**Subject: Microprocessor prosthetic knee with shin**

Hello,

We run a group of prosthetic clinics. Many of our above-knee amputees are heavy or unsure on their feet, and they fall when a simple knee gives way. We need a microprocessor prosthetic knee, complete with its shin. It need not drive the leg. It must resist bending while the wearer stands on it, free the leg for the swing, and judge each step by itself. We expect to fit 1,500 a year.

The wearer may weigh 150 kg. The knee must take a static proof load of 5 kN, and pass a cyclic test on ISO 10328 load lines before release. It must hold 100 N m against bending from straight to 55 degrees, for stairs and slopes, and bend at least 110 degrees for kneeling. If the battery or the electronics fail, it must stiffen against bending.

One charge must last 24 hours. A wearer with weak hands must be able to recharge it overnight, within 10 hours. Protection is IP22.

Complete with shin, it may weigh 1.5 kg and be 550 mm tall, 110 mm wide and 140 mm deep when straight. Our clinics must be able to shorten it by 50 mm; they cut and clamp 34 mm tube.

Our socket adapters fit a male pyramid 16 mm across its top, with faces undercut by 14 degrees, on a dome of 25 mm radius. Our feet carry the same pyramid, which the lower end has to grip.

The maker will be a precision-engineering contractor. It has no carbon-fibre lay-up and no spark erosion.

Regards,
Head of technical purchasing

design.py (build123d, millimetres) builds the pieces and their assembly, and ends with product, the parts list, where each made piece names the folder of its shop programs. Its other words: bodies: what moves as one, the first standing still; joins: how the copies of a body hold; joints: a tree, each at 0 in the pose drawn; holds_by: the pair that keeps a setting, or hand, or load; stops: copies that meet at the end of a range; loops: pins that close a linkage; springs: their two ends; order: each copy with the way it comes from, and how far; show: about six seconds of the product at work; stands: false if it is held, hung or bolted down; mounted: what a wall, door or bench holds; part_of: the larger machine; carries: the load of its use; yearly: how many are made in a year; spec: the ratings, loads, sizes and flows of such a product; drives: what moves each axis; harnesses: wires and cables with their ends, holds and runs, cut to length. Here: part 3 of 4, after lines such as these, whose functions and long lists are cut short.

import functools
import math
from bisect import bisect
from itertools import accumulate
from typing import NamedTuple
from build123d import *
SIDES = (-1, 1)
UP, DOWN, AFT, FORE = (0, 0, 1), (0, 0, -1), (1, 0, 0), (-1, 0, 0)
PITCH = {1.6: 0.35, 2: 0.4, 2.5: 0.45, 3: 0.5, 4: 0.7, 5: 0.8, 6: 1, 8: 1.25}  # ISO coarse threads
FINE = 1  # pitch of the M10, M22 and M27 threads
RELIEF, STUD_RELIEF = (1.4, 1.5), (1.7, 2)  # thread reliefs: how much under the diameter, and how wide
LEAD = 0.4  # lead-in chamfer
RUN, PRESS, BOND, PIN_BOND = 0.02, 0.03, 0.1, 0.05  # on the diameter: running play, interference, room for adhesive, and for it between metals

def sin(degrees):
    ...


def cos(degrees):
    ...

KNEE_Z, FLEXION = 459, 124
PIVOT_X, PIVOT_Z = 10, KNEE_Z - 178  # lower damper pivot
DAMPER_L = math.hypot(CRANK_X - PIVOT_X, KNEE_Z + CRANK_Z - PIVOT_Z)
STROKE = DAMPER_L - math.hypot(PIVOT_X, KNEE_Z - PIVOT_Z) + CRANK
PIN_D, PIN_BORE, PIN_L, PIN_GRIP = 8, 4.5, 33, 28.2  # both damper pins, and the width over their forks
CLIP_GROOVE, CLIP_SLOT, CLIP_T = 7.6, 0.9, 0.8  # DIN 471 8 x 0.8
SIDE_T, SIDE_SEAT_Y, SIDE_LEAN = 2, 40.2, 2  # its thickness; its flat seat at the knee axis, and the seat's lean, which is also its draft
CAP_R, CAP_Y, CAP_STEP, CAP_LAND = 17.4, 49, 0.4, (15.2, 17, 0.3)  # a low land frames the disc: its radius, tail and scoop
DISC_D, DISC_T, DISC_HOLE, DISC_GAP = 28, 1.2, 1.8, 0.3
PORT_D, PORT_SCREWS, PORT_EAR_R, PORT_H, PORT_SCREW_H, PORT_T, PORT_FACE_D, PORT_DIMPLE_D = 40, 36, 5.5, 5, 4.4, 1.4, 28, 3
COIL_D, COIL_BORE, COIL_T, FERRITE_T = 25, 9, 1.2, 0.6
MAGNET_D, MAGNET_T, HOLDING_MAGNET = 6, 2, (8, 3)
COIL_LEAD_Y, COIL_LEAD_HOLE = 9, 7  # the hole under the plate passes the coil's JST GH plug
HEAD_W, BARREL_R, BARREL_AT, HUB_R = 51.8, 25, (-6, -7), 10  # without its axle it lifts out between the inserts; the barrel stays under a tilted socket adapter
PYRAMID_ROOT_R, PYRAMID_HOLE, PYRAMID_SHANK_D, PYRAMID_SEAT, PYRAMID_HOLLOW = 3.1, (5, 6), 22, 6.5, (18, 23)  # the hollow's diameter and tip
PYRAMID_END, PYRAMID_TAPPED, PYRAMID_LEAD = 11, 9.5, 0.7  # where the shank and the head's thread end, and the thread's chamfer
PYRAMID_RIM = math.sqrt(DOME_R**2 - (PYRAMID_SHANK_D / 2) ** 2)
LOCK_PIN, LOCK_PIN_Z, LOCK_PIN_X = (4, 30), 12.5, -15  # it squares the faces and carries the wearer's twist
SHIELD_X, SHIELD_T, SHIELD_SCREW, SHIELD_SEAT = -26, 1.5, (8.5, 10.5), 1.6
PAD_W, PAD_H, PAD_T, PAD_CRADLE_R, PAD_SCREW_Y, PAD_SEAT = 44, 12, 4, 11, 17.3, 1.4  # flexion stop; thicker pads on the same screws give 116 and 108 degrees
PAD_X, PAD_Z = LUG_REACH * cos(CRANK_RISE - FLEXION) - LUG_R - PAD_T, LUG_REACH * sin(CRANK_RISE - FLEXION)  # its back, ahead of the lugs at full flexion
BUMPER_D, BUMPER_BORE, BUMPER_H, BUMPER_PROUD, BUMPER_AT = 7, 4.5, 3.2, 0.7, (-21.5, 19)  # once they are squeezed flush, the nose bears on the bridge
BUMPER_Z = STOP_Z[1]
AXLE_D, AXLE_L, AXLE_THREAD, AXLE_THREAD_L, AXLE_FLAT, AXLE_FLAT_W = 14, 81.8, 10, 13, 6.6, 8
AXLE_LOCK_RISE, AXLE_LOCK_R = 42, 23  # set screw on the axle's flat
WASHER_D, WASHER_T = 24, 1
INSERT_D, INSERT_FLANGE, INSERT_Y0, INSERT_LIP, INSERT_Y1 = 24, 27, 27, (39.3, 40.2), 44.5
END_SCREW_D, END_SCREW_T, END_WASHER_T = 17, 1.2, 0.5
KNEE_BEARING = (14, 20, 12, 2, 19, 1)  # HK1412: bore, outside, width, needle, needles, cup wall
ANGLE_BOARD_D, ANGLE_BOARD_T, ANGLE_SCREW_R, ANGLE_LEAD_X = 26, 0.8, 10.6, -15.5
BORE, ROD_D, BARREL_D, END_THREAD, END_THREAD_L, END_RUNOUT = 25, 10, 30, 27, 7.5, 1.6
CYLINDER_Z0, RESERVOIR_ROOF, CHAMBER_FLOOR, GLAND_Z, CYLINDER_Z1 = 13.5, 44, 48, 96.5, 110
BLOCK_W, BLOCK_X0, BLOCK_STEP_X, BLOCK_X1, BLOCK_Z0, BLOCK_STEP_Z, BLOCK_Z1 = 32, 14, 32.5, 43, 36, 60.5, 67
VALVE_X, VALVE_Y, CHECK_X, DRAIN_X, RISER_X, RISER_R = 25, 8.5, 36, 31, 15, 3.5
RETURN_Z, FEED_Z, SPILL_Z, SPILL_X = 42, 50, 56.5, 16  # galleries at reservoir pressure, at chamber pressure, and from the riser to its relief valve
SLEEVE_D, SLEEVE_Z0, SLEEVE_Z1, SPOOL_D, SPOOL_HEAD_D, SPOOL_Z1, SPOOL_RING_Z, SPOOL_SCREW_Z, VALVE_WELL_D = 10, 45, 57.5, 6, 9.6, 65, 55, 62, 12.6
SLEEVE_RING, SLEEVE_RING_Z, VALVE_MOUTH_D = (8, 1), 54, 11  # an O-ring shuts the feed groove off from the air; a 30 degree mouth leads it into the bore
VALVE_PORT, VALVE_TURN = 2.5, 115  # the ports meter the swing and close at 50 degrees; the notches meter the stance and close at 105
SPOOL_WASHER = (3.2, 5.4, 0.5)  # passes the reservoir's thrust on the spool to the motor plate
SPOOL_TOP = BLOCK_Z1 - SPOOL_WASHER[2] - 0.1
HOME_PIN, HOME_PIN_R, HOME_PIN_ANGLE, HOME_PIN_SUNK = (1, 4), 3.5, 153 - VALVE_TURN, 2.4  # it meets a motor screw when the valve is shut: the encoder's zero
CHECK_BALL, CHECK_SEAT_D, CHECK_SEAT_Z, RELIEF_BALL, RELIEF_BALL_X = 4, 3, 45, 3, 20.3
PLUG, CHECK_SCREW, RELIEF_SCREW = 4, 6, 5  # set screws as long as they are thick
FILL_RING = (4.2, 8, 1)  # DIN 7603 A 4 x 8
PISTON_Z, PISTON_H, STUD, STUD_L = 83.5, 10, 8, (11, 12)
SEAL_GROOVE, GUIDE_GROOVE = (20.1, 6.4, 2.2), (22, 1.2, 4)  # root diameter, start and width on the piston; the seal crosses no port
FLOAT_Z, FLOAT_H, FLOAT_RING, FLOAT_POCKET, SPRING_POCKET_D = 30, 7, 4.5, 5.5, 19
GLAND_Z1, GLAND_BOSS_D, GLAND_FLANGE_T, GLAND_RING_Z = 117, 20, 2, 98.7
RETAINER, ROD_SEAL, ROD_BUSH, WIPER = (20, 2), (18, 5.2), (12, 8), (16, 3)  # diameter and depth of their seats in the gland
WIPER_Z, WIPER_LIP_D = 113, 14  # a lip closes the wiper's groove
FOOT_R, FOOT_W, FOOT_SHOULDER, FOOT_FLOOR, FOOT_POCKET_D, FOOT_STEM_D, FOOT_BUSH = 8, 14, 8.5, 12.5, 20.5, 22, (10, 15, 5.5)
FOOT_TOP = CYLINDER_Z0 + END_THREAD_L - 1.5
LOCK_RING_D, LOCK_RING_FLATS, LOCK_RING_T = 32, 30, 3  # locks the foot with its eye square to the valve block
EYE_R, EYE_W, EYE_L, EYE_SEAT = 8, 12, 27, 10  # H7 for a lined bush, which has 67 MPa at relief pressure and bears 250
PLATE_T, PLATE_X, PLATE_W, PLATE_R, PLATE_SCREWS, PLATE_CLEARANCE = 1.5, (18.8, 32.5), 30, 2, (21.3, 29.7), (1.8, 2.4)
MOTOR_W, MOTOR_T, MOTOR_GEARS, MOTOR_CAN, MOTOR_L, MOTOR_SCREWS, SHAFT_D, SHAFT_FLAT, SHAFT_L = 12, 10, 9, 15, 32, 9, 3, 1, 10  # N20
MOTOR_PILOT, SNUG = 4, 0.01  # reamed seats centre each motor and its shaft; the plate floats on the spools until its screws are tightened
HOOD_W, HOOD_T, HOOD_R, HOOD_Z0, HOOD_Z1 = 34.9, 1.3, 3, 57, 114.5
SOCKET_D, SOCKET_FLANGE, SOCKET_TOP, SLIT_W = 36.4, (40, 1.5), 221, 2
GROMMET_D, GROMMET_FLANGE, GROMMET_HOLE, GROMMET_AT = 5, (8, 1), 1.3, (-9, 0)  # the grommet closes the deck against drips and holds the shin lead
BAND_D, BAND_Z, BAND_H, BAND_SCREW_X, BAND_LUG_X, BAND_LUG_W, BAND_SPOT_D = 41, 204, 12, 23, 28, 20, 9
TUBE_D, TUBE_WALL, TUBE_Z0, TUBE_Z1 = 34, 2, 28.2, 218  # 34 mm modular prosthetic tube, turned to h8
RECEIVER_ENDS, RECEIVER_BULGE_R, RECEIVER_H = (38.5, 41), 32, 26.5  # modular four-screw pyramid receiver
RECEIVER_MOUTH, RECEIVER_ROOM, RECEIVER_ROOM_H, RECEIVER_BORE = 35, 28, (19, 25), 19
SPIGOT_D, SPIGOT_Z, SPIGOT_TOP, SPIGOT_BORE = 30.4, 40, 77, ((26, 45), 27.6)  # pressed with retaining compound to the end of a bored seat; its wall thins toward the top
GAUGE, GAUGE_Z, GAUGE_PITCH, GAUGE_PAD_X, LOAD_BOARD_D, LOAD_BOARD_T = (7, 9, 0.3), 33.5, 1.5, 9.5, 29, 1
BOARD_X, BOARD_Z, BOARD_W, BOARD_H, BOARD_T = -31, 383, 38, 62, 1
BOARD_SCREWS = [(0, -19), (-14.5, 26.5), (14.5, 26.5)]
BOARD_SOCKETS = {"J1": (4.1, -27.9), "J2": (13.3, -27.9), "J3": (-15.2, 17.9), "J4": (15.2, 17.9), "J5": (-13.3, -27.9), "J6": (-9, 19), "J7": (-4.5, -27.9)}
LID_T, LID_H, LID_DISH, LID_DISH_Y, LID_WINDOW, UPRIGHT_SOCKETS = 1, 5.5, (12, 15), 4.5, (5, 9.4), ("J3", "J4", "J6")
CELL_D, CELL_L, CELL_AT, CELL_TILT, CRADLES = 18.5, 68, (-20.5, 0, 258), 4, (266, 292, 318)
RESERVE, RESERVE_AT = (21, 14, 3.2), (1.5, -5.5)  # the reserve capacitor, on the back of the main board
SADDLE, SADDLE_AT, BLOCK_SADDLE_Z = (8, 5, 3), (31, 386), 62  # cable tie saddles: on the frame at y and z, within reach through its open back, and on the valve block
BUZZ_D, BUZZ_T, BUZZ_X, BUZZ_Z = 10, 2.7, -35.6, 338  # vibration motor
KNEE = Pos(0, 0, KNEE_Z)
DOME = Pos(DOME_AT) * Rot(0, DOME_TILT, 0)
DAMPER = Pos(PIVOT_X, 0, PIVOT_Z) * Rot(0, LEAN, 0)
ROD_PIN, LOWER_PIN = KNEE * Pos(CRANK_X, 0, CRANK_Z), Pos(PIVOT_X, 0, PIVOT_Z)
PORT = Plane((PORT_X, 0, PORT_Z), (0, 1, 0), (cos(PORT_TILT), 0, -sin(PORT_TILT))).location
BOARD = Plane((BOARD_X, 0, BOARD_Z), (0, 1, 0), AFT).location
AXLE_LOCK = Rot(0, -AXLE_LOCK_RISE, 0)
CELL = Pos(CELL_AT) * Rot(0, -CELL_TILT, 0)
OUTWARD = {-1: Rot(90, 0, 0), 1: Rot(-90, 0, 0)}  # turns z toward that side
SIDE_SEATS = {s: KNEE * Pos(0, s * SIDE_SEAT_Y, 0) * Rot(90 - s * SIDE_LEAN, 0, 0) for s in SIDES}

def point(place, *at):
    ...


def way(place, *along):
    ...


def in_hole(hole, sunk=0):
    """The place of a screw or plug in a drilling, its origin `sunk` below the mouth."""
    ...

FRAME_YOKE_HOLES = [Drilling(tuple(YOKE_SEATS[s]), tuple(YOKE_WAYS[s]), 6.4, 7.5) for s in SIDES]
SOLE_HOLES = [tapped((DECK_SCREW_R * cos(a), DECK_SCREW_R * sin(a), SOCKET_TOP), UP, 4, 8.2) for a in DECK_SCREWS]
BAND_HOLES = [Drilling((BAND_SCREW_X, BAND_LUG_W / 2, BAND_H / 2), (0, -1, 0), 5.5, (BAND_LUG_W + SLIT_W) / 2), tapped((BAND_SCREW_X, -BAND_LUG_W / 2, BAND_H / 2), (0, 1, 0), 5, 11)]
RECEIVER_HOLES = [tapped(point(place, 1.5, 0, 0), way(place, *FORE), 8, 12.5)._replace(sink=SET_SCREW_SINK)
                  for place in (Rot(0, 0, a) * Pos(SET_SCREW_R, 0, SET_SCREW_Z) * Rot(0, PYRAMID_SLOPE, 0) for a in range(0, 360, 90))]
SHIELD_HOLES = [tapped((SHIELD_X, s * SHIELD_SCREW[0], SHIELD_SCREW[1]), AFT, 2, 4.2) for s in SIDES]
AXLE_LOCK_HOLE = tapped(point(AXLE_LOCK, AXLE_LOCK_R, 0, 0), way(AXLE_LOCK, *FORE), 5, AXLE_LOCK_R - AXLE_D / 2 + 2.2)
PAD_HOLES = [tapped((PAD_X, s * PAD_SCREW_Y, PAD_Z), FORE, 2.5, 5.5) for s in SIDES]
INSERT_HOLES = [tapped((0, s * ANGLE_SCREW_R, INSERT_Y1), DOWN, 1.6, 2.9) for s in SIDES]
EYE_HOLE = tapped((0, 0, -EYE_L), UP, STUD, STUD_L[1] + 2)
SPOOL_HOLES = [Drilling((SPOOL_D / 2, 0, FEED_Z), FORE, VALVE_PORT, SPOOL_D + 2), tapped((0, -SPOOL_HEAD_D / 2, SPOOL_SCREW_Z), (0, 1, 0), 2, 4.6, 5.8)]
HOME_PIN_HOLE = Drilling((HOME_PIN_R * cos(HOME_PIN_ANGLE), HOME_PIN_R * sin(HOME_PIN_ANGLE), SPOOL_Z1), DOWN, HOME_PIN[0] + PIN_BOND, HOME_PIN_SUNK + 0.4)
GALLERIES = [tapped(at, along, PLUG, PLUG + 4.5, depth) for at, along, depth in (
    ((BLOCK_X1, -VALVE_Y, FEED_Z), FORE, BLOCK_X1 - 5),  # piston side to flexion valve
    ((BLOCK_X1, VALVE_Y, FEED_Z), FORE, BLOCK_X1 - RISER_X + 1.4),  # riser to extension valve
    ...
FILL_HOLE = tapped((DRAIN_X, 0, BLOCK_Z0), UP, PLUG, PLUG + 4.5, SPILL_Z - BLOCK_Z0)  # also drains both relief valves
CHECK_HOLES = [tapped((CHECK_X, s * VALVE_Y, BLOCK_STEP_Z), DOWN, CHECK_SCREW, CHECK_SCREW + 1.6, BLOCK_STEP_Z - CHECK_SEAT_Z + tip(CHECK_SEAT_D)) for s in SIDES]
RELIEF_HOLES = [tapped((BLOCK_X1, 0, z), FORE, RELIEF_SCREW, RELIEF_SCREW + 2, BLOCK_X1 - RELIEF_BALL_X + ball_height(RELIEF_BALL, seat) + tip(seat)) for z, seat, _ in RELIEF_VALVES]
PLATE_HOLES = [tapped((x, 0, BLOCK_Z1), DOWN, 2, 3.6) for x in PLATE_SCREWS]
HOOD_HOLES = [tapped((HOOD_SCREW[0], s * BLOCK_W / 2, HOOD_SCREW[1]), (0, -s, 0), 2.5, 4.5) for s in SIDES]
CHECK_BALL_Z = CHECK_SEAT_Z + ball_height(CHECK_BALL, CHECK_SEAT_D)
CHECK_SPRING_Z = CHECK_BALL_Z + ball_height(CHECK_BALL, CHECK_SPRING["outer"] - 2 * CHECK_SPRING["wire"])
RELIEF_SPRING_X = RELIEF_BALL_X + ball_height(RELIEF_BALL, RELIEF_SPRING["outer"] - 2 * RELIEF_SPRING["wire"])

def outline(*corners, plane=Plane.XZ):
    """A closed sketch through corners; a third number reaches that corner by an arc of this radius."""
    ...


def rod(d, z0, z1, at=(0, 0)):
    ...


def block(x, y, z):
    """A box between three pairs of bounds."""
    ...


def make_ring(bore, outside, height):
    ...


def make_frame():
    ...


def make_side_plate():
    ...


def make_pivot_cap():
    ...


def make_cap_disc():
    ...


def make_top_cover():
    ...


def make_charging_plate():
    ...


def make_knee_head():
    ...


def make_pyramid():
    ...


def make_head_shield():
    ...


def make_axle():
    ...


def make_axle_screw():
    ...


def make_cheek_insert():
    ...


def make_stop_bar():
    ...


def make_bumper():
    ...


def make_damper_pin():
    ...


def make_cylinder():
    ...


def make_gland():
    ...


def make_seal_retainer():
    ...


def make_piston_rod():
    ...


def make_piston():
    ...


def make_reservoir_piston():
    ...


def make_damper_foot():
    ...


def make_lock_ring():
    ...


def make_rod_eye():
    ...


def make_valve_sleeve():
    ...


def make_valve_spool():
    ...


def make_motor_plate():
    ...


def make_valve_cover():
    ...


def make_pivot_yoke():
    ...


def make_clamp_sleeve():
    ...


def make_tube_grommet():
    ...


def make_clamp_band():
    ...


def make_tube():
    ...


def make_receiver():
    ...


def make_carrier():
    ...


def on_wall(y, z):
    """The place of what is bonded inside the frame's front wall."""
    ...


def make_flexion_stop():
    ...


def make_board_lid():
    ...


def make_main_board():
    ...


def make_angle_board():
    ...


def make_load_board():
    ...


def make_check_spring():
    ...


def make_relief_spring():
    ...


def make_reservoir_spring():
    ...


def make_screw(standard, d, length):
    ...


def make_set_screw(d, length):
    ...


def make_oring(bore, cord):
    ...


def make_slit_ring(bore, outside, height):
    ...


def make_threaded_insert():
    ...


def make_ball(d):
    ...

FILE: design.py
def make_slug(d, height, edge=0.2):
    """Magnets, dowels, the cell and the vibration motor."""
    with BuildPart() as slug:
        add(rod(d, 0, height))
        chamfer(slug.edges().filter_by(GeomType.CIRCLE), edge)
    return slug.part


def make_bearing_cup(bore, outside, width, needle, count, wall):
    with BuildPart() as cup:
        Cylinder(outside / 2, width)
        fillet(cup.edges().filter_by(GeomType.CIRCLE), 0.8 * wall)
        Cylinder(outside / 2 - wall, width - 2 * wall, mode=Mode.SUBTRACT)
        Cylinder(bore / 2 + 0.2 * needle, width, mode=Mode.SUBTRACT)
    return cup.part


def make_bearing_needles(bore, outside, width, needle, count, wall):
    middle, length = (bore + needle) / 2, width - 2 * wall
    with BuildPart() as needles:
        Cylinder(middle + 0.25 * needle, length - 0.2)  # the cage
        Cylinder(middle - 0.2 * needle, length, mode=Mode.SUBTRACT)
        with PolarLocations(middle, count):
            Cylinder(needle / 2 - 0.01, length - 0.4 * needle - 0.6)
    return needles.part


def make_pivot_bush():
    outside, (flange, length) = FOOT_BUSH[0] + 2 * PRESS, FOOT_BUSH[1:]
    with BuildPart() as bush:
        revolve(outline((PIN_D / 2, 1 - length), (outside / 2 - 0.2, 1 - length), (outside / 2, 1.6 - length), (outside / 2, 0), (flange / 2, 0), (flange / 2, 1), (PIN_D / 2 + 0.5, 1), (PIN_D / 2, 0.5)), Axis.Z)
    return bush.part


def make_rod_seal():
    r, outer, high = ROD_D / 2, ROD_SEAL[0] / 2, ROD_SEAL[1] - 0.2
    with BuildPart() as seal:  # a U-cup, its lips toward +z
        revolve(outline((r + 0.2, 0), (outer - 0.2, 0), (outer - 0.2, 2), (outer + 0.4, high - 0.9), (outer - 0.5, high), (outer - 1.2, high), ((r + outer) / 2, 0.55 * high),
                        (r + 1.2, high), (r + 0.5, high), (r - 0.4, high - 0.9), (r + 0.2, 2)), Axis.Z)
    return seal.part


def make_circlip():
    inner = CLIP_GROOVE / 2
    with BuildPart() as clip:
        with BuildSketch():
            with Locations((0, 0.3)):
                Circle(inner + 1.2)
            with Locations([(s * 2.1, -0.6 * inner) for s in SIDES]):
                Rectangle(2.4, 7, align=(Align.CENTER, Align.MAX))
            Circle(inner + 3.2, mode=Mode.INTERSECT)
            Circle(inner, mode=Mode.SUBTRACT)
            Rectangle(1.8, 10, align=(Align.CENTER, Align.MAX), mode=Mode.SUBTRACT)
            with Locations([(s * 2.1, -5.4) for s in SIDES]):
                Circle(0.6, mode=Mode.SUBTRACT)
        extrude(amount=CLIP_T)
    return clip.part


def make_gearmotor():
    end = -MOTOR_GEARS - MOTOR_CAN
    with BuildPart() as motor:
        Box(MOTOR_W, MOTOR_T, MOTOR_GEARS, align=(Align.CENTER, Align.CENTER, Align.MAX))
        add(rod(MOTOR_PILOT, 0, 0.8))
        add([rod(SHAFT_D + 0.06, -4.1, 1), *(rod(1.6, -2.5, 0, (s * MOTOR_SCREWS / 2, 0)) for s in SIDES)], mode=Mode.SUBTRACT)
        with BuildSketch(Plane.XY.offset(-MOTOR_GEARS)):
            Circle(MOTOR_W / 2 - 0.1)
            Rectangle(MOTOR_W, MOTOR_T, mode=Mode.INTERSECT)
        extrude(amount=-MOTOR_CAN)
        add(rod(4, 3 - MOTOR_L, end))
        add(block((-MOTOR_W / 2, MOTOR_W / 2), (-MOTOR_T / 2, MOTOR_T / 2), (end - 3, end - 2)))  # encoder board
        add(rod(7.6, -MOTOR_L, 3 - MOTOR_L))  # encoder magnet
    return motor.part


def make_gearmotor_shaft():
    with BuildPart() as shaft:
        add(rod(SHAFT_D, -4, SHAFT_L))
        add(block((-SHAFT_D, SHAFT_D), (SHAFT_FLAT, SHAFT_D), (1, SHAFT_L)), mode=Mode.SUBTRACT)
    return shaft.part


def make_ferrite():
    with BuildPart() as ferrite:
        add(make_ring(COIL_BORE, COIL_D + 1, FERRITE_T))
        add(block((COIL_LEAD_Y - 2.5, COIL_D), (-1.5, 1.5), (0, FERRITE_T)), mode=Mode.SUBTRACT)  # notch for the coil's leads
    return ferrite.part


def make_reserve_capacitor():
    with BuildPart() as capacitor:
        with BuildSketch():
            RectangleRounded(*RESERVE[:2], 1)
        extrude(amount=-RESERVE[2])
    return capacitor.part


def make_saddle():
    with BuildPart() as saddle:
        Box(*SADDLE, align=(Align.CENTER, Align.CENTER, Align.MIN))
        chamfer(saddle.edges().filter_by(Axis.Y).group_by(Axis.Z)[-1], 1.5)
        add(block((-1.4, 1.4), (-3, 3), (0.8, 2)), mode=Mode.SUBTRACT)
    return saddle.part


def make_gauge():
    wide, long, thick = GAUGE
    with BuildPart() as gauge:
        add(Pos(0, 0, -long / 2) * make_ring(RECEIVER_BORE - 2 * thick, RECEIVER_BORE - 0.04, long))
        add(block((0, -RECEIVER_BORE), (-wide / 2, wide / 2), (-long, long)), mode=Mode.INTERSECT)
    return gauge.part


# ---- Places of the copies
CHEEKS = [KNEE * OUTWARD[s] for s in SIDES]
VALVES = [DAMPER * Pos(VALVE_X, s * VALVE_Y, 0) for s in SIDES]
MOTORS = [valve * Pos(0, 0, BLOCK_Z1 + PLATE_T) * Rot(180, 0, 0) for valve in VALVES]
PINS = [LOWER_PIN, ROD_PIN]
SADDLES = [*(on_wall(s * SADDLE_AT[0], SADDLE_AT[1]) for s in SIDES),
           *(DAMPER * Plane((BLOCK_X0 / 2, s * (BARREL_D + BLOCK_W) / 4, BLOCK_SADDLE_Z), UP, ((BARREL_D - BLOCK_W) / 2, s * BLOCK_X0, 0)).location for s in SIDES)]
PISTON = DAMPER * Pos(0, 0, PISTON_Z)
PAD = KNEE * Plane((PAD_X, 0, PAD_Z), (0, 1, 0), AFT).location
ANGLE_BOARD = KNEE * Pos(0, -INSERT_Y1 - ANGLE_BOARD_T, 0) * OUTWARD[1]  # its chip faces the axle
COIL = PORT * Pos(0, 0, PORT_H - PORT_T - COIL_T)
SEAL_HEEL_Z = GLAND_Z + RETAINER[1] + ROD_SEAL[1]

if __name__ == "__main__":
    insert, cap, disc, axle_screw, bumper, pin, circlip = make_cheek_insert(), make_pivot_cap(), make_cap_disc(), make_axle_screw(), make_bumper(), make_damper_pin(), make_circlip()
    sleeve, spool, motor, shaft = make_valve_sleeve(), make_valve_spool(), make_gearmotor(), make_gearmotor_shaft()
    assembly = Compound(children=[
        make_frame(),  # Frame-1
        *[Pos(0, -s * (BOND + SIDE_T / 2), 0) * SIDE_SEATS[s] * make_side_plate() for s in SIDES],  # Side plate
        make_top_cover(),  # Top cover-1
        *[cheek * insert for cheek in CHEEKS],  # Cheek insert
        *[cheek * Pos(0, 0, INSERT_LIP[0] - KNEE_BEARING[2] / 2) * make_bearing_cup(*KNEE_BEARING) for cheek in CHEEKS],  # Knee bearing cup
        *[cheek * Pos(0, 0, INSERT_LIP[0] - KNEE_BEARING[2] / 2) * make_bearing_needles(*KNEE_BEARING) for cheek in CHEEKS],  # Knee bearing needles
        *[cheek * Pos(0, 0, HEAD_W / 2) * make_ring(AXLE_D + 0.2, WASHER_D, WASHER_T) for cheek in CHEEKS],  # Thrust washer
        *[cheek * cap for cheek in CHEEKS],  # Pivot cap
        *[cheek * Pos(0, 0, CAP_Y - DISC_T) * disc for cheek in CHEEKS],  # Cap disc
        KNEE * make_stop_bar(),  # Stop bar-1
        KNEE * make_knee_head(),  # Knee head-1
        KNEE * DOME * make_pyramid(),  # Pyramid-1
        KNEE * DOME * Plane((LOCK_PIN_X, 0, LOCK_PIN_Z), z_dir=AFT).location * make_slug(*LOCK_PIN, LEAD),  # Pyramid pin-1
        KNEE * make_head_shield(),  # Head shield-1
        *[KNEE * in_hole(hole, -SHIELD_SEAT) * make_screw("ISO4762", 2, 5) for hole in SHIELD_HOLES],  # Shield screw
        *[KNEE * Pos(BUMPER_AT[0], s * BUMPER_AT[1], BUMPER_Z) * bumper for s in SIDES],  # Extension bumper
        KNEE * AXLE_LOCK * OUTWARD[1] * make_axle(),  # Axle-1
        KNEE * in_hole(AXLE_LOCK_HOLE, AXLE_LOCK_R - AXLE_FLAT - 10) * make_set_screw(5, 10),  # Axle lock screw-1
        *[cheek * Pos(0, 0, AXLE_L / 2 - END_WASHER_T) * make_ring(AXLE_D + 0.2, END_SCREW_D, END_WASHER_T) for cheek in CHEEKS],  # End washer
        *[cheek * Pos(0, 0, AXLE_L / 2) * axle_screw for cheek in CHEEKS],  # Axle end screw
        CHEEKS[0] * Pos(0, 0, AXLE_L / 2 + END_SCREW_T - MAGNET_T) * make_slug(MAGNET_D, MAGNET_T),  # Angle magnet-1
        ANGLE_BOARD * make_angle_board(),  # Angle board-1
        *[CHEEKS[0] * in_hole(hole, -ANGLE_BOARD_T) * make_screw("ISO7045", 1.6, 3) for hole in INSERT_HOLES],  # Angle board screw
        *[place * OUTWARD[1] * pin for place in PINS],  # Damper pin
        *[place * OUTWARD[s] * Pos(0, 0, PIN_GRIP / 2 + 0.05) * Rot(0, 0, 90 + 90 * s) * circlip for place in PINS for s in SIDES],  # Circlip
        DAMPER * make_cylinder(),  # Cylinder-1
        DAMPER * make_damper_foot(),  # Damper foot-1
        DAMPER * Pos(0, 0, CYLINDER_Z0 - LOCK_RING_T) * make_lock_ring(),  # Lock ring-1
        *[DAMPER * OUTWARD[s] * Pos(0, 0, FOOT_W / 2) * make_pivot_bush() for s in SIDES],  # Pivot bush
        DAMPER * Pos(0, 0, FLOAT_Z) * make_reservoir_piston(),  # Reservoir piston-1
        DAMPER * Pos(0, 0, FOOT_FLOOR) * make_reservoir_spring(),  # Reservoir spring-1
        *[DAMPER * Pos(0, 0, z) * make_oring(22, 1.5) for z in (FLOAT_Z + FLOAT_RING, GLAND_RING_Z)],  # Bore O-ring
        DAMPER * make_gland(),  # Gland-1
        DAMPER * Pos(0, 0, GLAND_Z) * make_seal_retainer(),  # Seal retainer-1
        DAMPER * Pos(0, 0, SEAL_HEEL_Z) * Rot(180, 0, 0) * make_rod_seal(),  # Rod seal-1
        DAMPER * Pos(0, 0, SEAL_HEEL_Z) * make_ring(ROD_D + RUN, ROD_BUSH[0] + 2 * PRESS, ROD_BUSH[1]),  # Rod bush-1
        DAMPER * Pos(0, 0, WIPER_Z) * make_ring(ROD_D - 0.4, WIPER[0] + 0.2, WIPER[1]),  # Wiper-1
        DAMPER * make_piston_rod(),  # Piston rod-1
        PISTON * make_piston(),  # Piston-1
        PISTON * Pos(0, 0, SEAL_GROOVE[1] + SEAL_GROOVE[2] / 2) * make_oring(19.5, 1.8),  # Piston O-ring-1
        PISTON * Pos(0, 0, SEAL_GROOVE[1] + 0.1) * make_ring(19.5 + 2 * 1.8, BORE, SEAL_GROOVE[2] - 0.2),  # Piston ring-1
        PISTON * Pos(0, 0, GUIDE_GROOVE[1] + 0.1) * make_slit_ring(GUIDE_GROOVE[0], BORE - 0.06, GUIDE_GROOVE[2] - 0.2),  # Guide ring-1
        DAMPER * Pos(0, 0, DAMPER_L) * make_rod_eye(),  # Rod eye-1
        ROD_PIN * OUTWARD[1] * Pos(0, 0, -EYE_W / 2) * make_ring(PIN_D, EYE_SEAT + 2 * PRESS, EYE_W),  # Eye bush-1
        *[DAMPER * in_hole(hole) * make_set_screw(PLUG, PLUG) for hole in GALLERIES],  # Gallery plug
        DAMPER * in_hole(FILL_HOLE) * make_ring(*FILL_RING),  # Sealing ring-1
        DAMPER * in_hole(FILL_HOLE, -FILL_RING[2]) * make_screw("ISO7380", PLUG, 6),  # Fill screw-1
        *[DAMPER * Pos(CHECK_X, s * VALVE_Y, CHECK_BALL_Z) * make_ball(CHECK_BALL) for s in SIDES],  # Check ball
        *[DAMPER * Pos(CHECK_X, s * VALVE_Y, CHECK_SPRING_Z) * make_check_spring() for s in SIDES],  # Check spring
        *[DAMPER * in_hole(hole) * make_set_screw(CHECK_SCREW, CHECK_SCREW) for hole in CHECK_HOLES],  # Check screw
        *[DAMPER * in_hole(hole, BLOCK_X1 - RELIEF_BALL_X) * make_ball(RELIEF_BALL) for hole in RELIEF_HOLES],  # Relief ball
        *[DAMPER * in_hole(hole, BLOCK_X1 - RELIEF_SPRING_X) * make_relief_spring() for hole in RELIEF_HOLES],  # Relief spring
        *[DAMPER * in_hole(hole) * make_set_screw(RELIEF_SCREW, RELIEF_SCREW) for hole in RELIEF_HOLES],  # Relief screw
        *[valve * sleeve for valve in VALVES],  # Valve sleeve
        *[valve * Pos(0, 0, SLEEVE_RING_Z) * make_oring(*SLEEVE_RING) for valve in VALVES],  # Sleeve O-ring
        *[valve * spool for valve in VALVES],  # Valve spool
        *[valve * Pos(0, 0, SPOOL_RING_Z) * make_oring(4.2, 1) for valve in VALVES],  # Spool O-ring
        *[valve * in_hole(SPOOL_HOLES[1], SPOOL_HEAD_D / 2 - SHAFT_FLAT - 3) * make_set_screw(2, 3) for valve in VALVES],  # Spool screw
        *[valve * in_hole(HOME_PIN_HOLE, HOME_PIN_SUNK) * make_slug(*HOME_PIN, 0.1) for valve in VALVES],  # Homing pin
        *[valve * Pos(0, 0, SPOOL_TOP) * make_ring(*SPOOL_WASHER) for valve in VALVES],  # Spool washer
        DAMPER * Pos(0, 0, BLOCK_Z1) * make_motor_plate(),  # Motor plate-1
        *[DAMPER * in_hole(hole, -PLATE_T) * make_screw("ISO4762", 2, 4) for hole in PLATE_HOLES],  # Plate screw
        *[place * motor for place in MOTORS],  # Valve motor
        *[place * shaft for place in MOTORS],  # Valve motor shaft
        *[place * Pos(s * MOTOR_SCREWS / 2, 0, PLATE_T) * make_screw("ISO7045", 1.6, 3) for place in MOTORS for s in SIDES],  # Motor screw
        DAMPER * make_valve_cover(),  # Valve cover-1
        *[DAMPER * in_hole(hole, (BLOCK_W - HOOD_W) / 2 + 0.02) * make_screw("ISO7380", 2.5, 5) for hole in HOOD_HOLES],  # Cover screw
        make_pivot_yoke(),  # Pivot yoke-1
        *[in_hole(hole) * make_screw("ISO7380", 6, 12) for hole in FRAME_YOKE_HOLES],  # Yoke screw
        *[in_hole(hole, TUBE_Z1 - SOCKET_TOP) * make_screw("ISO4762", 4, 10) for hole in SOLE_HOLES],  # Deck screw
        make_clamp_sleeve(),  # Clamp sleeve-1
        Pos(*GROMMET_AT, SOCKET_TOP) * make_tube_grommet(),  # Tube grommet-1
        Pos(0, 0, BAND_Z) * make_clamp_band(),  # Clamp band-1
        Pos(0, 0, BAND_Z) * in_hole(BAND_HOLES[0]) * make_screw("ISO4762", 5, 20),  # Clamp screw-1
        Pos(0, 0, TUBE_Z0) * make_tube(),  # Tube-1
        make_receiver(),  # Receiver-1
        Pos(0, 0, (RECEIVER_H + TUBE_Z0) / 2) * make_oring(32, 2),  # Receiver ring-1
        *[in_hole(hole, 1.5) * make_set_screw(8, 14) for hole in RECEIVER_HOLES],  # Receiver screw
        *[Rot(0, 0, angle) * Pos(0, 0, GAUGE_Z) * make_gauge() for angle in (0, 180)],  # Strain gauge
        Pos(0, 0, SPIGOT_TOP) * make_load_board(),  # Load board-1
        make_carrier(),  # Electronics carrier-1
        BOARD * make_main_board(),  # Main board-1
        BOARD * Pos(RESERVE_AT) * make_reserve_capacitor(),  # Reserve capacitor-1
        BOARD * make_board_lid(),  # Board lid-1
        *[BOARD * Pos(*at, BOARD_T + LID_T) * make_screw("TAPPING", 2.2, 8) for at in BOARD_SCREWS],  # Board screw
        CELL * make_slug(CELL_D, CELL_L, 0.5),  # Cell-1
        Plane.YZ.offset(BUZZ_X).location * Pos(0, BUZZ_Z) * make_slug(BUZZ_D, BUZZ_T),  # Vibration motor-1
        *[place * make_saddle() for place in SADDLES],  # Tie saddle
        PAD * make_flexion_stop(),  # Flexion stop-1
        *[KNEE * in_hole(hole, -PAD_SEAT) * make_screw("ISO7380", 2.5, 6) for hole in PAD_HOLES],  # Stop screw
        PORT * make_charging_plate(),  # Charging plate-1
        COIL * make_ring(COIL_BORE, COIL_D, COIL_T),  # Charging coil-1
        COIL * Pos(0, 0, -FERRITE_T) * make_ferrite(),  # Ferrite shield-1
        PORT * Pos(0, 0, PORT_H - PORT_T - HOLDING_MAGNET[1]) * make_slug(*HOLDING_MAGNET),  # Holding magnet-1
        *[PORT * Pos(0, s * PORT_SCREWS / 2, -0.2) * make_threaded_insert() for s in SIDES],  # Threaded insert
        *[PORT * Pos(0, s * PORT_SCREWS / 2, PORT_SCREW_H) * make_screw("ISO10642", 3, 8) for s in SIDES],  # Charging plate screw
    ])


def made(folder, material, finish, *threads):
    return {"folder": folder, "material": material, "finish": finish, **({"threads": list(threads)} if threads else {})}


def bought(name, material, finish, grams, **more):
    return {"bought": name, "material": material, "finish": finish, "grams": grams, **more}


def thread(male, d, z0, z1, place=Pos(0, 0, 0)):
    return {"male": male, "d": d, "pitch": PITCH.get(d, FINE), "from": point(place, 0, 0, z0), "to": point(place, 0, 0, z1)}


def copies(piece, count=2):
    return [f"{piece}-{k + 1}" for k in range(count)]


def put(names, along=None, travel=30):
    return {"put": [names] if isinstance(names, str) else names, **({"from": along, "travel": travel} if along else {})}


def into(piece, holes, place=Pos(0, 0, 0), travel=20):
    """One step for each copy that goes into a drilling."""
    return [put(f"{piece}-{k + 1}", way(place * in_hole(hole), *UP), travel) for k, hole in enumerate(holes)]


def group(name, *steps):
    return {"group": name, "steps": list(steps)}


ALU, ANODISED, STEEL, DARK = "aluminium 7075-T6", "aluminium", "stainless steel 420", "#3d3d3f plastic"
GEARMOTOR = "micro metal gear motor N20, 3 V, 100 rpm, encoder"
HK1412, LINED = "drawn cup needle bearing HK1412, 14 x 20 x 12", "mild steel strip with sintered bronze and PTFE lining"
ROD_OUT, ROD_IN, BEHIND, PORT_OUT, PORT_IN = way(DAMPER, *UP), way(DAMPER, *DOWN), way(DAMPER, *AFT), way(PORT, *UP), way(PORT, *DOWN)
BOTH = ((1, (0, -1, 0)), (2, (0, 1, 0)))  # a pair's copies, and the way out on their side
BALL_VALVE = ("ball", "spring", "screw")
SADDLE_STEPS = [put(f"Tie saddle-{k + 1}", way(place, *UP), 20) for k, place in enumerate(SADDLES)]
FLOAT_TRAVEL = STROKE * (ROD_D / BORE) ** 2
LOCKED = {"Cylinder-1": [*copies("Gallery plug", len(GALLERIES)), *copies("Check screw"), *copies("Relief screw"), "Gland-1", "Damper foot-1", *copies("Plate screw")],
          "Piston rod-1": ["Piston-1", "Rod eye-1"], "Knee head-1": ["Axle lock screw-1", "Pyramid-1"], "Axle-1": copies("Axle end screw"), "Pivot yoke-1": [*copies("Yoke screw"), *copies("Deck screw", 3)],
          "Stop bar-1": copies("Stop screw"), "Receiver-1": copies("Receiver screw", 4), **{f"Valve spool-{k}": [f"Spool screw-{k}"] for k in (1, 2)},
          **{f"Valve motor-{k}": [f"Motor screw-{2 * k - 1}", f"Motor screw-{2 * k}"] for k in (1, 2)}, "Cheek insert-1": copies("Angle board screw")}
BUS = ["+3V3", "GND", "SDA", "SCL"]
VALVE_NETS = {job: [f"{key}_M1", f"{key}_M2", "+3V3", f"{key}_A", f"{key}_B", "GND"] for job, key in (("flexion", "FLEX"), ("extension", "EXT"))}
GAUGE_NETS = {s: ["+3V3", f"{key}_P", f"{key}_N", "GND"] for s, key in zip(SIDES, ("FRONT", "REAR"))}


# ---- Wiring
# Rails: CELL, 3.0 to 4.2 V from the protected cell, through a slow 1.5 A fuse to VBAT (0.1 A mean, 1 A with both motors starting);
# +3V3, 0.5 A, from the regulator on VBAT. The coil (Coil lead, J2) charges the cell with 0.38 A; the cell's thermistor (Cell lead, J1) goes to the charger.
# Each valve motor has its own 1.8 A bridge on VBAT, and its encoder goes to the processor (Flexion and Extension valve lead, J3 and J4).
# The angle sensor (Angle lead, J6) and the gauges' converter (Tube lead and Shin lead, J5) share the +3V3 bus with the inertial unit.
# The vibration motor (Vibration lead, J7) and the sounder each have a transistor. There is no brake and no stop button.
# If the cell, its plug or the fuse drops out, a 0.47 F reserve carries VBAT while the processor shuts the flexion valve; if the processor dies, pull-up resistors shut it.
# A broken motor, bridge or valve lead leaves its valve where it stands: the encoder shows that, and the knee can only warn.
# No wire crosses the knee; the valve leads are tied to the damper on the bench, and flex in a loop that hangs beside it.
BUS_COLOURS, MOTOR_COLOURS = ("red", "black", "blue", "yellow"), ("white", "red", "blue", "green", "yellow", "black")
CARRIER_LANE = [(-32.8, 13.3, 335), (-30, 13.3, 305), (-26.4, 13.3, 262)]  # where leads are taped to the carrier, beside the cell
ENCODER_Z = BLOCK_Z1 + PLATE_T + MOTOR_GEARS + MOTOR_CAN + 3
TUBE_PLUG = {"on": "Tube-1", "by": "PicoBlade 4", "at": (-12.4, 0, 150), "row": (0, 1, 0), "after": "@tube adapter"}


def side(at, s):
    return at[0], s * at[1], at[2]


def socket(ref, board="Main board-1", **more):
    return {"board": board, "ref": ref, **more}


def tape(on, at, along=UP):
    return {"by": "tape", "on": on, "at": at, "along": along}


def lane(s):
    return {f"t{k + 1}": tape("Electronics carrier-1", side(at, s), way(CELL, *UP)) for k, at in enumerate(CARRIER_LANE)}


def leads(on, at, out, row, pitch=1):
    return {"on": on, "by": "lead", "at": at, "out": out, "row": row, "pitch": pitch}

def harness(name, after, a, b, holds, via, nets, size, colours, amps, cover=None):
    """One lead from end a to end b, pin to pin."""
    return {"name": name, "after": after, "ends": {"a": a, "b": b}, "holds": holds, "runs": [{"via": ["a", *via, "b"], **({"cover": cover} if cover else {})}],
            "wires": [[net, f"a.{k + 1}", f"b.{k + 1}", f"{size} {colours[k]}", amps[k]] for k, net in enumerate(nets)]}


def tie(k, **more):
    return {"tie": f"Tie saddle-{k}", "at": point(SADDLES[k - 1], 0, 0, SADDLE[2] + 1.2), "along": way(SADDLES[k - 1], *AFT), **more}


def valve_lead(k, s, job):
    motor = leads(f"Valve motor-{k}", point(DAMPER, VALVE_X - 5, s * (VALVE_Y + 2), ENCODER_Z), ROD_OUT, (0, 1, 0), 0.8)
    plug = socket(f"J{2 + k}", keyed="each lead reaches only the socket on its side", after=f"Yoke screw-{k}")
    loop = [side(at, s) for at in ((-19, 27, 345), (-2, 23, 319))]
    over = [point(DAMPER, *side(at, s)) for at in ((5, 17, 94), (13, 14, 103.5), (18, 12, 103))]
    return harness(f"{job.capitalize()} valve lead", f"Tie saddle-{k + 2}", plug, motor, {"t1": tie(k, after=plug["after"]), "t2": tie(k + 2)},
                   [30, (-16, s * 22, 400), "t1", 110, *loop, "t2", 60, *over], VALVE_NETS[job], "AWG32 silicone", MOTOR_COLOURS, (0.2, 0.2, 0.01, 0, 0, 0.01))


BUS_WIRES = (BUS, "AWG32 PTFE", BUS_COLOURS, (0.02, 0.02, 0, 0))
SLACK_LOOP = [(-10 * sin(90 * k), -10 * cos(90 * k), SPIGOT_TOP + 14 + 4.1 * k) for k in range(1, 10)]  # lets the plug be joined outside the tube
HARNESSES = [
    harness("Cell lead", "Board screw-1", socket("J1"), leads("Cell-1", point(CELL, -2, BOARD_SOCKETS["J1"][0], CELL_L), way(CELL, *UP), (0, 1, 0)), {}, [26],
            ["CELL", "NTC", "GND"], "AWG26 PTFE", ("red", "white", "black"), (0.5, 0, 0.5)),
    harness("Vibration lead", "Board screw-1", socket("J7"), leads("Vibration motor-1", (BUZZ_X + 1.8, -BUZZ_D / 2, BUZZ_Z), (0, -1, 0), UP), {},
            [20, (-30, -9, 341)], ["+3V3", "VIBRATE"], "AWG32 PTFE", ("red", "blue"), (0.07, 0.07)),
    *[valve_lead(k, s, job) for k, s, job in ((1, -1, "flexion"), (2, 1, "extension"))],
    harness("Coil lead", "@electronics", socket("J2"), leads("Charging coil-1", point(COIL, COIL_LEAD_Y, 0, 0), PORT_IN, (0, 1, 0)), lane(1),
            [20, "t1", 31, "t2", 44, "t3", 116, (-18, 17, 240), (0, 21, 225), (22, 18, 224), (35, 9, 233), point(PORT, COIL_LEAD_Y, 0, -5)],
            ["COIL", "AC2"], "AWG28 PTFE", ("white", "white"), (0.5, 0.5), "twisted"),
    harness("Angle lead", "Angle board screw-1", socket("J6", keyed="too short to reach the other", fitted_in_place=True), socket("J1", "Angle board-1", out=(0, 1, 0)),
            {"t1": tape("Stop bar-1", (-12, -30.9, 445)), "t2": tape("Frame-1", (-12, -36.4, 418))}, [46, (-17, -18, 408), "t2", 29, "t1", 30, (ANGLE_LEAD_X + 1, -28, 456)], *BUS_WIRES, "sleeve"),
    harness("Shin lead", "@electronics", socket("J5", keyed="too short to reach the other"), {**TUBE_PLUG, "out": UP, "mates": "Tube lead.b", "fitted_in_place": True},
            {**lane(-1), "g": {"by": "Tube grommet-1", "at": (*GROMMET_AT, SOCKET_TOP), "along": UP}},
            [20, "t1", 31, "t2", 44, "t3", 49, (-18, -7, 242), "g", 70, (-8, -3, 190)], *BUS_WIRES, "twisted"),
    harness("Tube lead", "Load board-1", socket("J1", "Load board-1"), {**TUBE_PLUG, "out": DOWN, "mates": "Shin lead.b"},
            {}, [184, *SLACK_LOOP], *BUS_WIRES, "twisted"),
    *[harness(f"{name} gauge lead", "Load board-1", socket(ref, "Load board-1", out=DOWN), leads(f"Strain gauge-{k}", (s * (RECEIVER_BORE / 2 - GAUGE[2]), 0, GAUGE_Z + 3), (-s, 0, 1), (0, 1, 0), GAUGE_PITCH),
              {}, [46], GAUGE_NETS[s], "AWG32 PTFE", ("red", "green", "white", "black"), (0.004, 0, 0, 0.004)) for name, ref, k, s in (("Front", "J2", 1, -1), ("Rear", "J3", 2, 1))],
]

product = {
    "name": "Microprocessor prosthetic knee",
    "yearly": 1500,
    "pieces": {
        "Frame": made("frame", "PA6-GF30", "#b3a194 paint"),
        "Side plate": made("side_plate", ALU, ANODISED),
        "Top cover": made("top_cover", "PC-ABS", DARK),
        "Cheek insert": made("cheek_insert", ALU, ANODISED),
        "Pivot cap": made("pivot_cap", "PA6", DARK),
        "Cap disc": made("cap_disc", "PA6", "#4c4c4e plastic"),
        "Stop bar": made("stop_bar", ALU, ANODISED),
        "Knee head": made("knee_head", ALU, "#d3cfc0 anodised aluminium", thread(False, PYRAMID_SHANK_D, PYRAMID_RIM, PYRAMID_TAPPED, DOME)),
        "Pyramid": made("pyramid", STEEL, "#c8c4b4 stainless steel", thread(True, PYRAMID_SHANK_D, PYRAMID_RIM, PYRAMID_END)),
        "Head shield": made("head_shield", "PC-ABS", "#c9c9bd plastic"),
        "Extension bumper": made("bumper", "TPU", "black rubber"),
        "Axle": made("axle", STEEL, "bright steel", *(thread(False, AXLE_THREAD, s * AXLE_L / 2, s * (AXLE_L / 2 - AXLE_THREAD_L)) for s in SIDES)),
        "Axle end screw": made("axle_screw", ALU, ANODISED, thread(True, AXLE_THREAD, -RELIEF[1], 1.5 - AXLE_THREAD_L)),
        "Damper pin": made("damper_pin", STEEL, "bright steel"),
        "Cylinder": made("cylinder", ALU, "dark grey anodised aluminium", thread(False, END_THREAD, CYLINDER_Z0, CYLINDER_Z0 + END_THREAD_L), thread(False, END_THREAD, CYLINDER_Z1, CYLINDER_Z1 - END_THREAD_L)),
        "Damper foot": made("damper_foot", ALU, ANODISED, thread(True, END_THREAD, FOOT_SHOULDER, FOOT_TOP)),
        "Lock ring": made("lock_ring", ALU, ANODISED, thread(False, END_THREAD, 0, LOCK_RING_T)),
        "Gland": made("gland", ALU, ANODISED, thread(True, END_THREAD, CYLINDER_Z1 - RELIEF[1], CYLINDER_Z1 - END_THREAD_L + 1.5)),
        "Seal retainer": made("seal_retainer", "aluminium 6061-T6", "aluminium"),
        "Piston rod": made("piston_rod", "alloy steel 42CrMo4", "chrome", thread(True, STUD, PISTON_Z + PISTON_H - 2, PISTON_Z + PISTON_H - STUD_L[0]),
                           thread(True, STUD, DAMPER_L - EYE_L + 2, DAMPER_L - EYE_L + STUD_L[1])),
        "Piston": made("piston", ALU, ANODISED, thread(False, STUD, 0, PISTON_H)),
        "Rod eye": made("rod_eye", ALU, ANODISED, thread(False, STUD, -EYE_L, EYE_HOLE.thread - EYE_L)),
        "Reservoir piston": made("reservoir_piston", ALU, ANODISED),
        "Reservoir spring": made("reservoir_spring", "spring steel", "spring steel"),
        "Check spring": made("check_spring", "spring steel", "spring steel"),
        "Relief spring": made("relief_spring", "spring steel", "spring steel"),
        "Valve sleeve": made("valve_sleeve", STEEL, "bright steel"),
        "Valve spool": made("valve_spool", STEEL, "bright steel"),
        "Motor plate": made("motor_plate", "aluminium 6061-T6", "aluminium"),
        "Valve cover": made("valve_cover", "PA6-GF30", "#d5d0bd plastic"),
        "Pivot yoke": made("pivot_yoke", ALU, ANODISED),
        "Clamp sleeve": made("clamp_sleeve", ALU, ANODISED),
        "Tube grommet": made("tube_grommet", "TPU", "black rubber"),
        "Clamp band": made("clamp_band", ALU, "dark grey anodised aluminium"),
        "Tube": made("tube", ALU, "#8a8b8c anodised aluminium"),
        "Receiver": made("receiver", ALU, "#69635f anodised aluminium"),
        "Electronics carrier": made("carrier", "PC-ABS V0", "black plastic"),
        "Board lid": made("board_lid", "PC-ABS V0", "black plastic"),
        "Flexion stop": made("flexion_stop", "TPU", "black rubber"),
        "Charging plate": made("charging_plate", "PC-ABS", DARK),
        "Main board": made("main_board", "FR4", "green"),
        "Angle board": made("angle_board", "FR4", "green"),
        "Load board": made("load_board", "FR4", "green"),
        "Knee bearing cup": bought(HK1412, "case-hardened sheet steel", "bright steel", 5.78),
        "Knee bearing needles": bought(HK1412, "bearing steel 100Cr6 needles in a steel cage", "bright steel", 4.73),
        "Thrust washer": bought("PTFE thrust washer 14.2 x 24 x 1", "PTFE", "white plastic", 0.6),
        "End washer": bought("PTFE thrust washer 14.2 x 17 x 0.5", "PTFE", "white plastic", 0.08),
        "Pyramid pin": bought("hardened dowel pin 4 m6 x 30, steel, ISO 8734", "hardened steel", "bright steel", 2.9),
        "Pivot bush": bought("flanged composite bush 8 x 10 x 5.5, flange 15", LINED, "tin-plated steel", 1.9),
        "Eye bush": bought("wrapped composite bush 8 x 10 x 12", LINED, "tin-plated steel", 2.54),
        "Rod bush": bought("wrapped composite bush 10 x 12 x 8", LINED, "tin-plated steel", 2.1),
        "Circlip": bought("shaft circlip DIN 471 8 x 0.8, groove 7.6 x 0.9", "spring steel", "blackened spring steel", 0.235, flexible=True),
        "Rod seal": bought("hydraulic rod seal 10 x 18 x 5, polyurethane u-cup, 400 bar", "TPU rubber, 93 Shore A", "blue rubber", 0.84),
        "Wiper": bought("rod wiper 10 x 16 x 3, NBR", "rubber NBR", "black rubber", 0.6),
        "Piston ring": bought("PTFE piston glide ring 25 x 2, endless, low friction, 400 bar", "PTFE", "brown plastic", 0.32, flexible=True),
        "Sealing ring": bought("copper sealing ring 4.2 x 8 x 1, DIN 7603 A", "copper", "copper", 0.32),
        "Guide ring": bought("PTFE piston guide ring 22 x 25 x 4, scarf cut", "PTFE", "brown plastic", 1.2, flexible=True),
        "Bore O-ring": {"bought": "ORING 22x1.5", "material": "rubber NBR"},
        "Piston O-ring": {"bought": "ORING 19.5x1.8", "material": "rubber NBR"},
        "Sleeve O-ring": {"bought": "ORING {}x{}".format(*SLEEVE_RING), "material": "rubber NBR"},
        "Spool O-ring": {"bought": "ORING 4.2x1", "material": "rubber NBR"},
        "Receiver ring": {"bought": "ORING 32x2", "material": "rubber NBR"},
        "Spool washer": bought("PTFE thrust washer 3.2 x 5.4 x 0.5", "PTFE", "white plastic", 0.02),
        "Homing pin": bought("hardened dowel pin 1 m6 x 4, steel, ISO 8734", "hardened steel", "bright steel", 0.024),
        "Check ball": {"bought": f"BALL {CHECK_BALL}"},
        "Relief ball": {"bought": f"BALL {RELIEF_BALL}"},
        "Valve motor": bought(GEARMOTOR, "steel", "zinc steel", 11.4, threads=[thread(False, 1.6, 0, -2.5, Pos(s * MOTOR_SCREWS / 2, 0, 0)) for s in SIDES]),
        "Valve motor shaft": bought(GEARMOTOR, "steel", "steel", 0.6),
        "Cell": bought("protected lithium-ion pack, one 18650, 3.6 V 2600 mAh, with NTC thermistor and three leads", "steel", "blue plastic", 47),
        "Reserve capacitor": bought("flat supercapacitor 470 mF 5.5 V, 45 milliohm, 21 x 14 x 3.2", "aluminium laminate", "aluminium", 1.3),
        "Vibration motor": bought("coin vibration motor 10 x 2.7, 3 V 70 mA, with leads", "steel", "nickel", 1),
        "Charging coil": bought("inductive receiver coil 25 x 9 x 1.2, 12 uH, 3 W, with leads", "copper", "copper", 3),
        "Ferrite shield": bought("ferrite shielding disc 26 x 9 x 0.6, notched", "ferrite", "dark grey", 1.3),
        "Holding magnet": {"bought": "MAGNET 8x3"},
        "Angle magnet": bought("disc magnet 6 x 2, magnetised across, neodymium", "neodymium magnet", "nickel", 0.42),
        "Strain gauge": bought("foil strain gauge, full Poisson bridge, 4 x 1 kilohm, matched to aluminium, with leads", "polyimide", "orange", 0.03),
        "Tie saddle": bought("cable tie saddle 8 x 5 x 3, nylon, for bonding", "PA6", "white plastic", 0.1),
        "Threaded insert": {"bought": "INSERT M3x4"},
        "Clamp screw": {"bought": "ISO4762 M5x20 12.9", "finish": "zinc flake"},  # tightened with 7 N m
        **{piece: {"bought": size, "finish": "stainless steel"} for piece, size in {
            "Shield screw": "ISO4762 M2x5", "Axle lock screw": "ISO4026 M5x10", "Angle board screw": "ISO7045 M1.6x3", "Fill screw": "ISO7380 M4x6", "Check screw": "ISO4026 M6x6",
            "Relief screw": "ISO4026 M5x5", "Spool screw": "ISO4026 M2x3", "Plate screw": "ISO4762 M2x4", "Motor screw": "ISO7045 M1.6x3", "Cover screw": "ISO7380 M2.5x5",
            "Yoke screw": "ISO7380 M6x12", "Deck screw": "ISO4762 M4x10", "Receiver screw": "ISO4026 M8x14", "Board screw": "TAPPING 2.2x8", "Stop screw": "ISO7380 M2.5x6",
            "Charging plate screw": "ISO10642 M3x8", "Gallery plug": "ISO4026 M4x4"}.items()},
    },
    # Needles and washers float between their neighbours, and the oil lifts the check and relief balls; here each is fast to one body
    "bodies": {
        "shin": ["Frame-1"],
        "head": ["Knee head-1", "Pyramid-1", "Pyramid pin-1", "Head shield-1", *copies("Shield screw"), *copies("Extension bumper"), "Axle-1", "Axle lock screw-1", *copies("Axle end screw"),
                 "Angle magnet-1", *copies("Thrust washer"), *copies("End washer"), *copies("Knee bearing needles"), "Damper pin-2", "Circlip-3", "Circlip-4"],
        "cylinder": ["Cylinder-1", "Damper foot-1", "Lock ring-1", *copies("Pivot bush"), "Reservoir spring-1", "Gland-1", "Bore O-ring-2", "Seal retainer-1", "Rod seal-1", "Rod bush-1", "Wiper-1",
                     *copies("Gallery plug", len(GALLERIES)), "Sealing ring-1", "Fill screw-1", *(name for kind in ("Check", "Relief") for part in BALL_VALVE for name in copies(f"{kind} {part}")),
                     *copies("Valve sleeve"), *copies("Sleeve O-ring"), "Motor plate-1", *copies("Plate screw"), *copies("Valve motor"), *copies("Motor screw", 4), "Valve cover-1", *copies("Cover screw"), "Tie saddle-3", "Tie saddle-4"],
        "rod": ["Piston rod-1", "Piston-1", "Piston O-ring-1", "Piston ring-1", "Guide ring-1", "Rod eye-1", "Eye bush-1"],
        "reservoir piston": ["Reservoir piston-1", "Bore O-ring-1"],
        **{f"{job} spool": [f"{piece}-{k}" for piece in ("Valve spool", "Spool O-ring", "Spool screw", "Homing pin", "Spool washer", "Valve motor shaft")] for k, job in ((1, "flexion"), (2, "extension"))},
    },
    "joins": [
        *[[piece, "Frame-1", "glue"] for piece in ("Top cover-1", *copies("Cheek insert"), "Stop bar-1", "Clamp sleeve-1", "Electronics carrier-1")],
        *[[plate, "Frame-1", "glue"] for plate in copies("Side plate")],  # flexible structural acrylic over the whole face, on the conditioned and primed frame
        *[join for k in (1, 2) for join in (
            [f"Knee bearing cup-{k}", f"Cheek insert-{k}", "press"], [f"Pivot cap-{k}", f"Cheek insert-{k}", "snap"], [f"Cap disc-{k}", f"Pivot cap-{k}", "glue"],
            [f"Extension bumper-{k}", "Knee head-1", "press"], [f"Pivot bush-{k}", "Damper foot-1", "press"], [f"Valve sleeve-{k}", "Cylinder-1", "press"],
            [f"Strain gauge-{k}", "Receiver-1", "glue"], [f"Tie saddle-{k}", "Frame-1", "glue"], [f"Tie saddle-{k + 2}", "Cylinder-1", "glue"],
            [f"Homing pin-{k}", f"Valve spool-{k}", "glue"])],
        *[[insert, "Frame-1", "press"] for insert in copies("Threaded insert")],  # knurled, and melted in with a hot tip
        *[[piece, "Gland-1", "press"] for piece in ("Seal retainer-1", "Rod bush-1", "Wiper-1")],
        # retaining compound fills these slip fits
        ["Pyramid pin-1", "Knee head-1", "glue"], *[[insert, "Stop bar-1", "glue"] for insert in copies("Cheek insert")],
        *[[f"Cheek insert-{k}", f"Side plate-{k}", "glue"] for k in (1, 2)],
        # anaerobic compound locks these threads, and seals those that lead to the oil
        *[[screw, host, "glue"] for host, screws in LOCKED.items() for screw in screws],
        ["Tube grommet-1", "Clamp sleeve-1", "press"], ["Clamp band-1", "Clamp sleeve-1", "glue"],  # beside its tapped lug only; the band's screw thus stays behind the key hole
        ["Eye bush-1", "Rod eye-1", "press"], ["Angle magnet-1", "Axle end screw-1", "glue"],
        ["Clamp band-1", "Clamp sleeve-1", "clamp"], ["Tube-1", "Clamp sleeve-1", "clamp"], ["Receiver-1", "Tube-1", "press"], ["Load board-1", "Receiver-1", "glue"],
        ["Cell-1", "Electronics carrier-1", "glue"], ["Vibration motor-1", "Electronics carrier-1", "glue"],  # silicone, which peels off at a service
        ["Reserve capacitor-1", "Main board-1", "solder"],
        ["Charging coil-1", "Charging plate-1", "glue"], ["Ferrite shield-1", "Charging coil-1", "glue"], ["Holding magnet-1", "Charging plate-1", "glue"],
    ],
    "joints": [
        # the seal's friction holds only the head's own weight; under the wearer it is the oil that brakes or locks the knee
        {"name": "knee", "type": "hinge", "on": "shin", "moves": "head", "at": [0, 0, KNEE_Z], "axis": [0, 1, 0], "range": [0, FLEXION], "holds_by": ["Rod seal-1", "Piston rod-1"]},
        {"name": "lower pivot", "type": "hinge", "on": "shin", "moves": "cylinder", "at": [PIVOT_X, 0, PIVOT_Z], "axis": [0, 1, 0]},
        {"name": "piston", "type": "slide", "on": "cylinder", "moves": "rod", "at": point(PISTON, 0, 0, 0), "axis": ROD_IN, "range": [0, STROKE]},
        {"name": "reservoir", "type": "slide", "on": "cylinder", "moves": "reservoir piston", "at": point(DAMPER, 0, 0, FLOAT_Z), "axis": ROD_IN, "range": [0, FLOAT_TRAVEL], "holds_by": "load"},
        *[{"name": f"{job} valve", "type": "hinge", "on": "cylinder", "moves": f"{job} spool", "at": point(valve, 0, 0, FEED_Z), "axis": ROD_OUT, "range": [0, VALVE_TURN]} for valve, job in zip(VALVES, ("flexion", "extension"))],
    ],
    "loops": [{"between": ["rod", "head"], "at": point(ROD_PIN, 0, 0, 0), "axis": [0, 1, 0]}],
    "stops": [{"joint": "knee", "at": 0, "between": ["Extension bumper-1", "Stop bar-1"]}, {"joint": "knee", "at": FLEXION, "between": ["Knee head-1", "Flexion stop-1"]},
              *[{"joint": f"{job} valve", "at": VALVE_TURN, "between": [f"Homing pin-{k}", f"Motor screw-{2 * k - 1}"]} for k, job in ((1, "flexion"), (2, "extension"))]],
    "springs": [{"copy": "Reservoir spring-1", "from": ["cylinder", point(DAMPER, 0, 0, FOOT_FLOOR)], "to": ["reservoir piston", point(DAMPER, 0, 0, FLOAT_Z + FLOAT_POCKET)]}],
    # the controller moves only the two valves
    "drives": [{"joint": f"{job} valve", "by": [f"Valve motor-{k}", f"Valve motor shaft-{k}"], "rated": 0.03, "peak": 0.11, "speed": 600} for k, job in ((1, "flexion"), (2, "extension"))],
    "harnesses": HARNESSES,
    "order": [
        group("tube adapter", put("Receiver-1"), put(copies("Strain gauge"), DOWN, 45), *into("Receiver screw", RECEIVER_HOLES), put("Load board-1", UP), put("Receiver ring-1", UP, 60), put("Tube-1", UP, 60)),
        *[group(f"sleeve {k}", put(f"Valve sleeve-{k}"), put(f"Sleeve O-ring-{k}", ROD_OUT)) for k in (1, 2)],
        *[group(f"spool {k}", put(f"Valve spool-{k}"), put(f"Homing pin-{k}", ROD_OUT), put(f"Spool O-ring-{k}", ROD_IN)) for k in (1, 2)],
        group("valve drive", put("Motor plate-1"), *[put([f"Valve motor-{k}", f"Valve motor shaft-{k}"], ROD_OUT) for k in (1, 2)], put(copies("Motor screw", 4), ROD_IN),
              *[step for k in (2, 1) for step in (put(f"Spool washer-{k}", ROD_IN), put(f"@spool {k}", ROD_IN), put(f"Spool screw-{k}", (0, -1, 0), 6))]),
        group("gland", put("Gland-1"), *[put(piece, ROD_IN) for piece in ("Rod bush-1", "Rod seal-1", "Seal retainer-1", "Bore O-ring-2")], put("Wiper-1", ROD_OUT)),
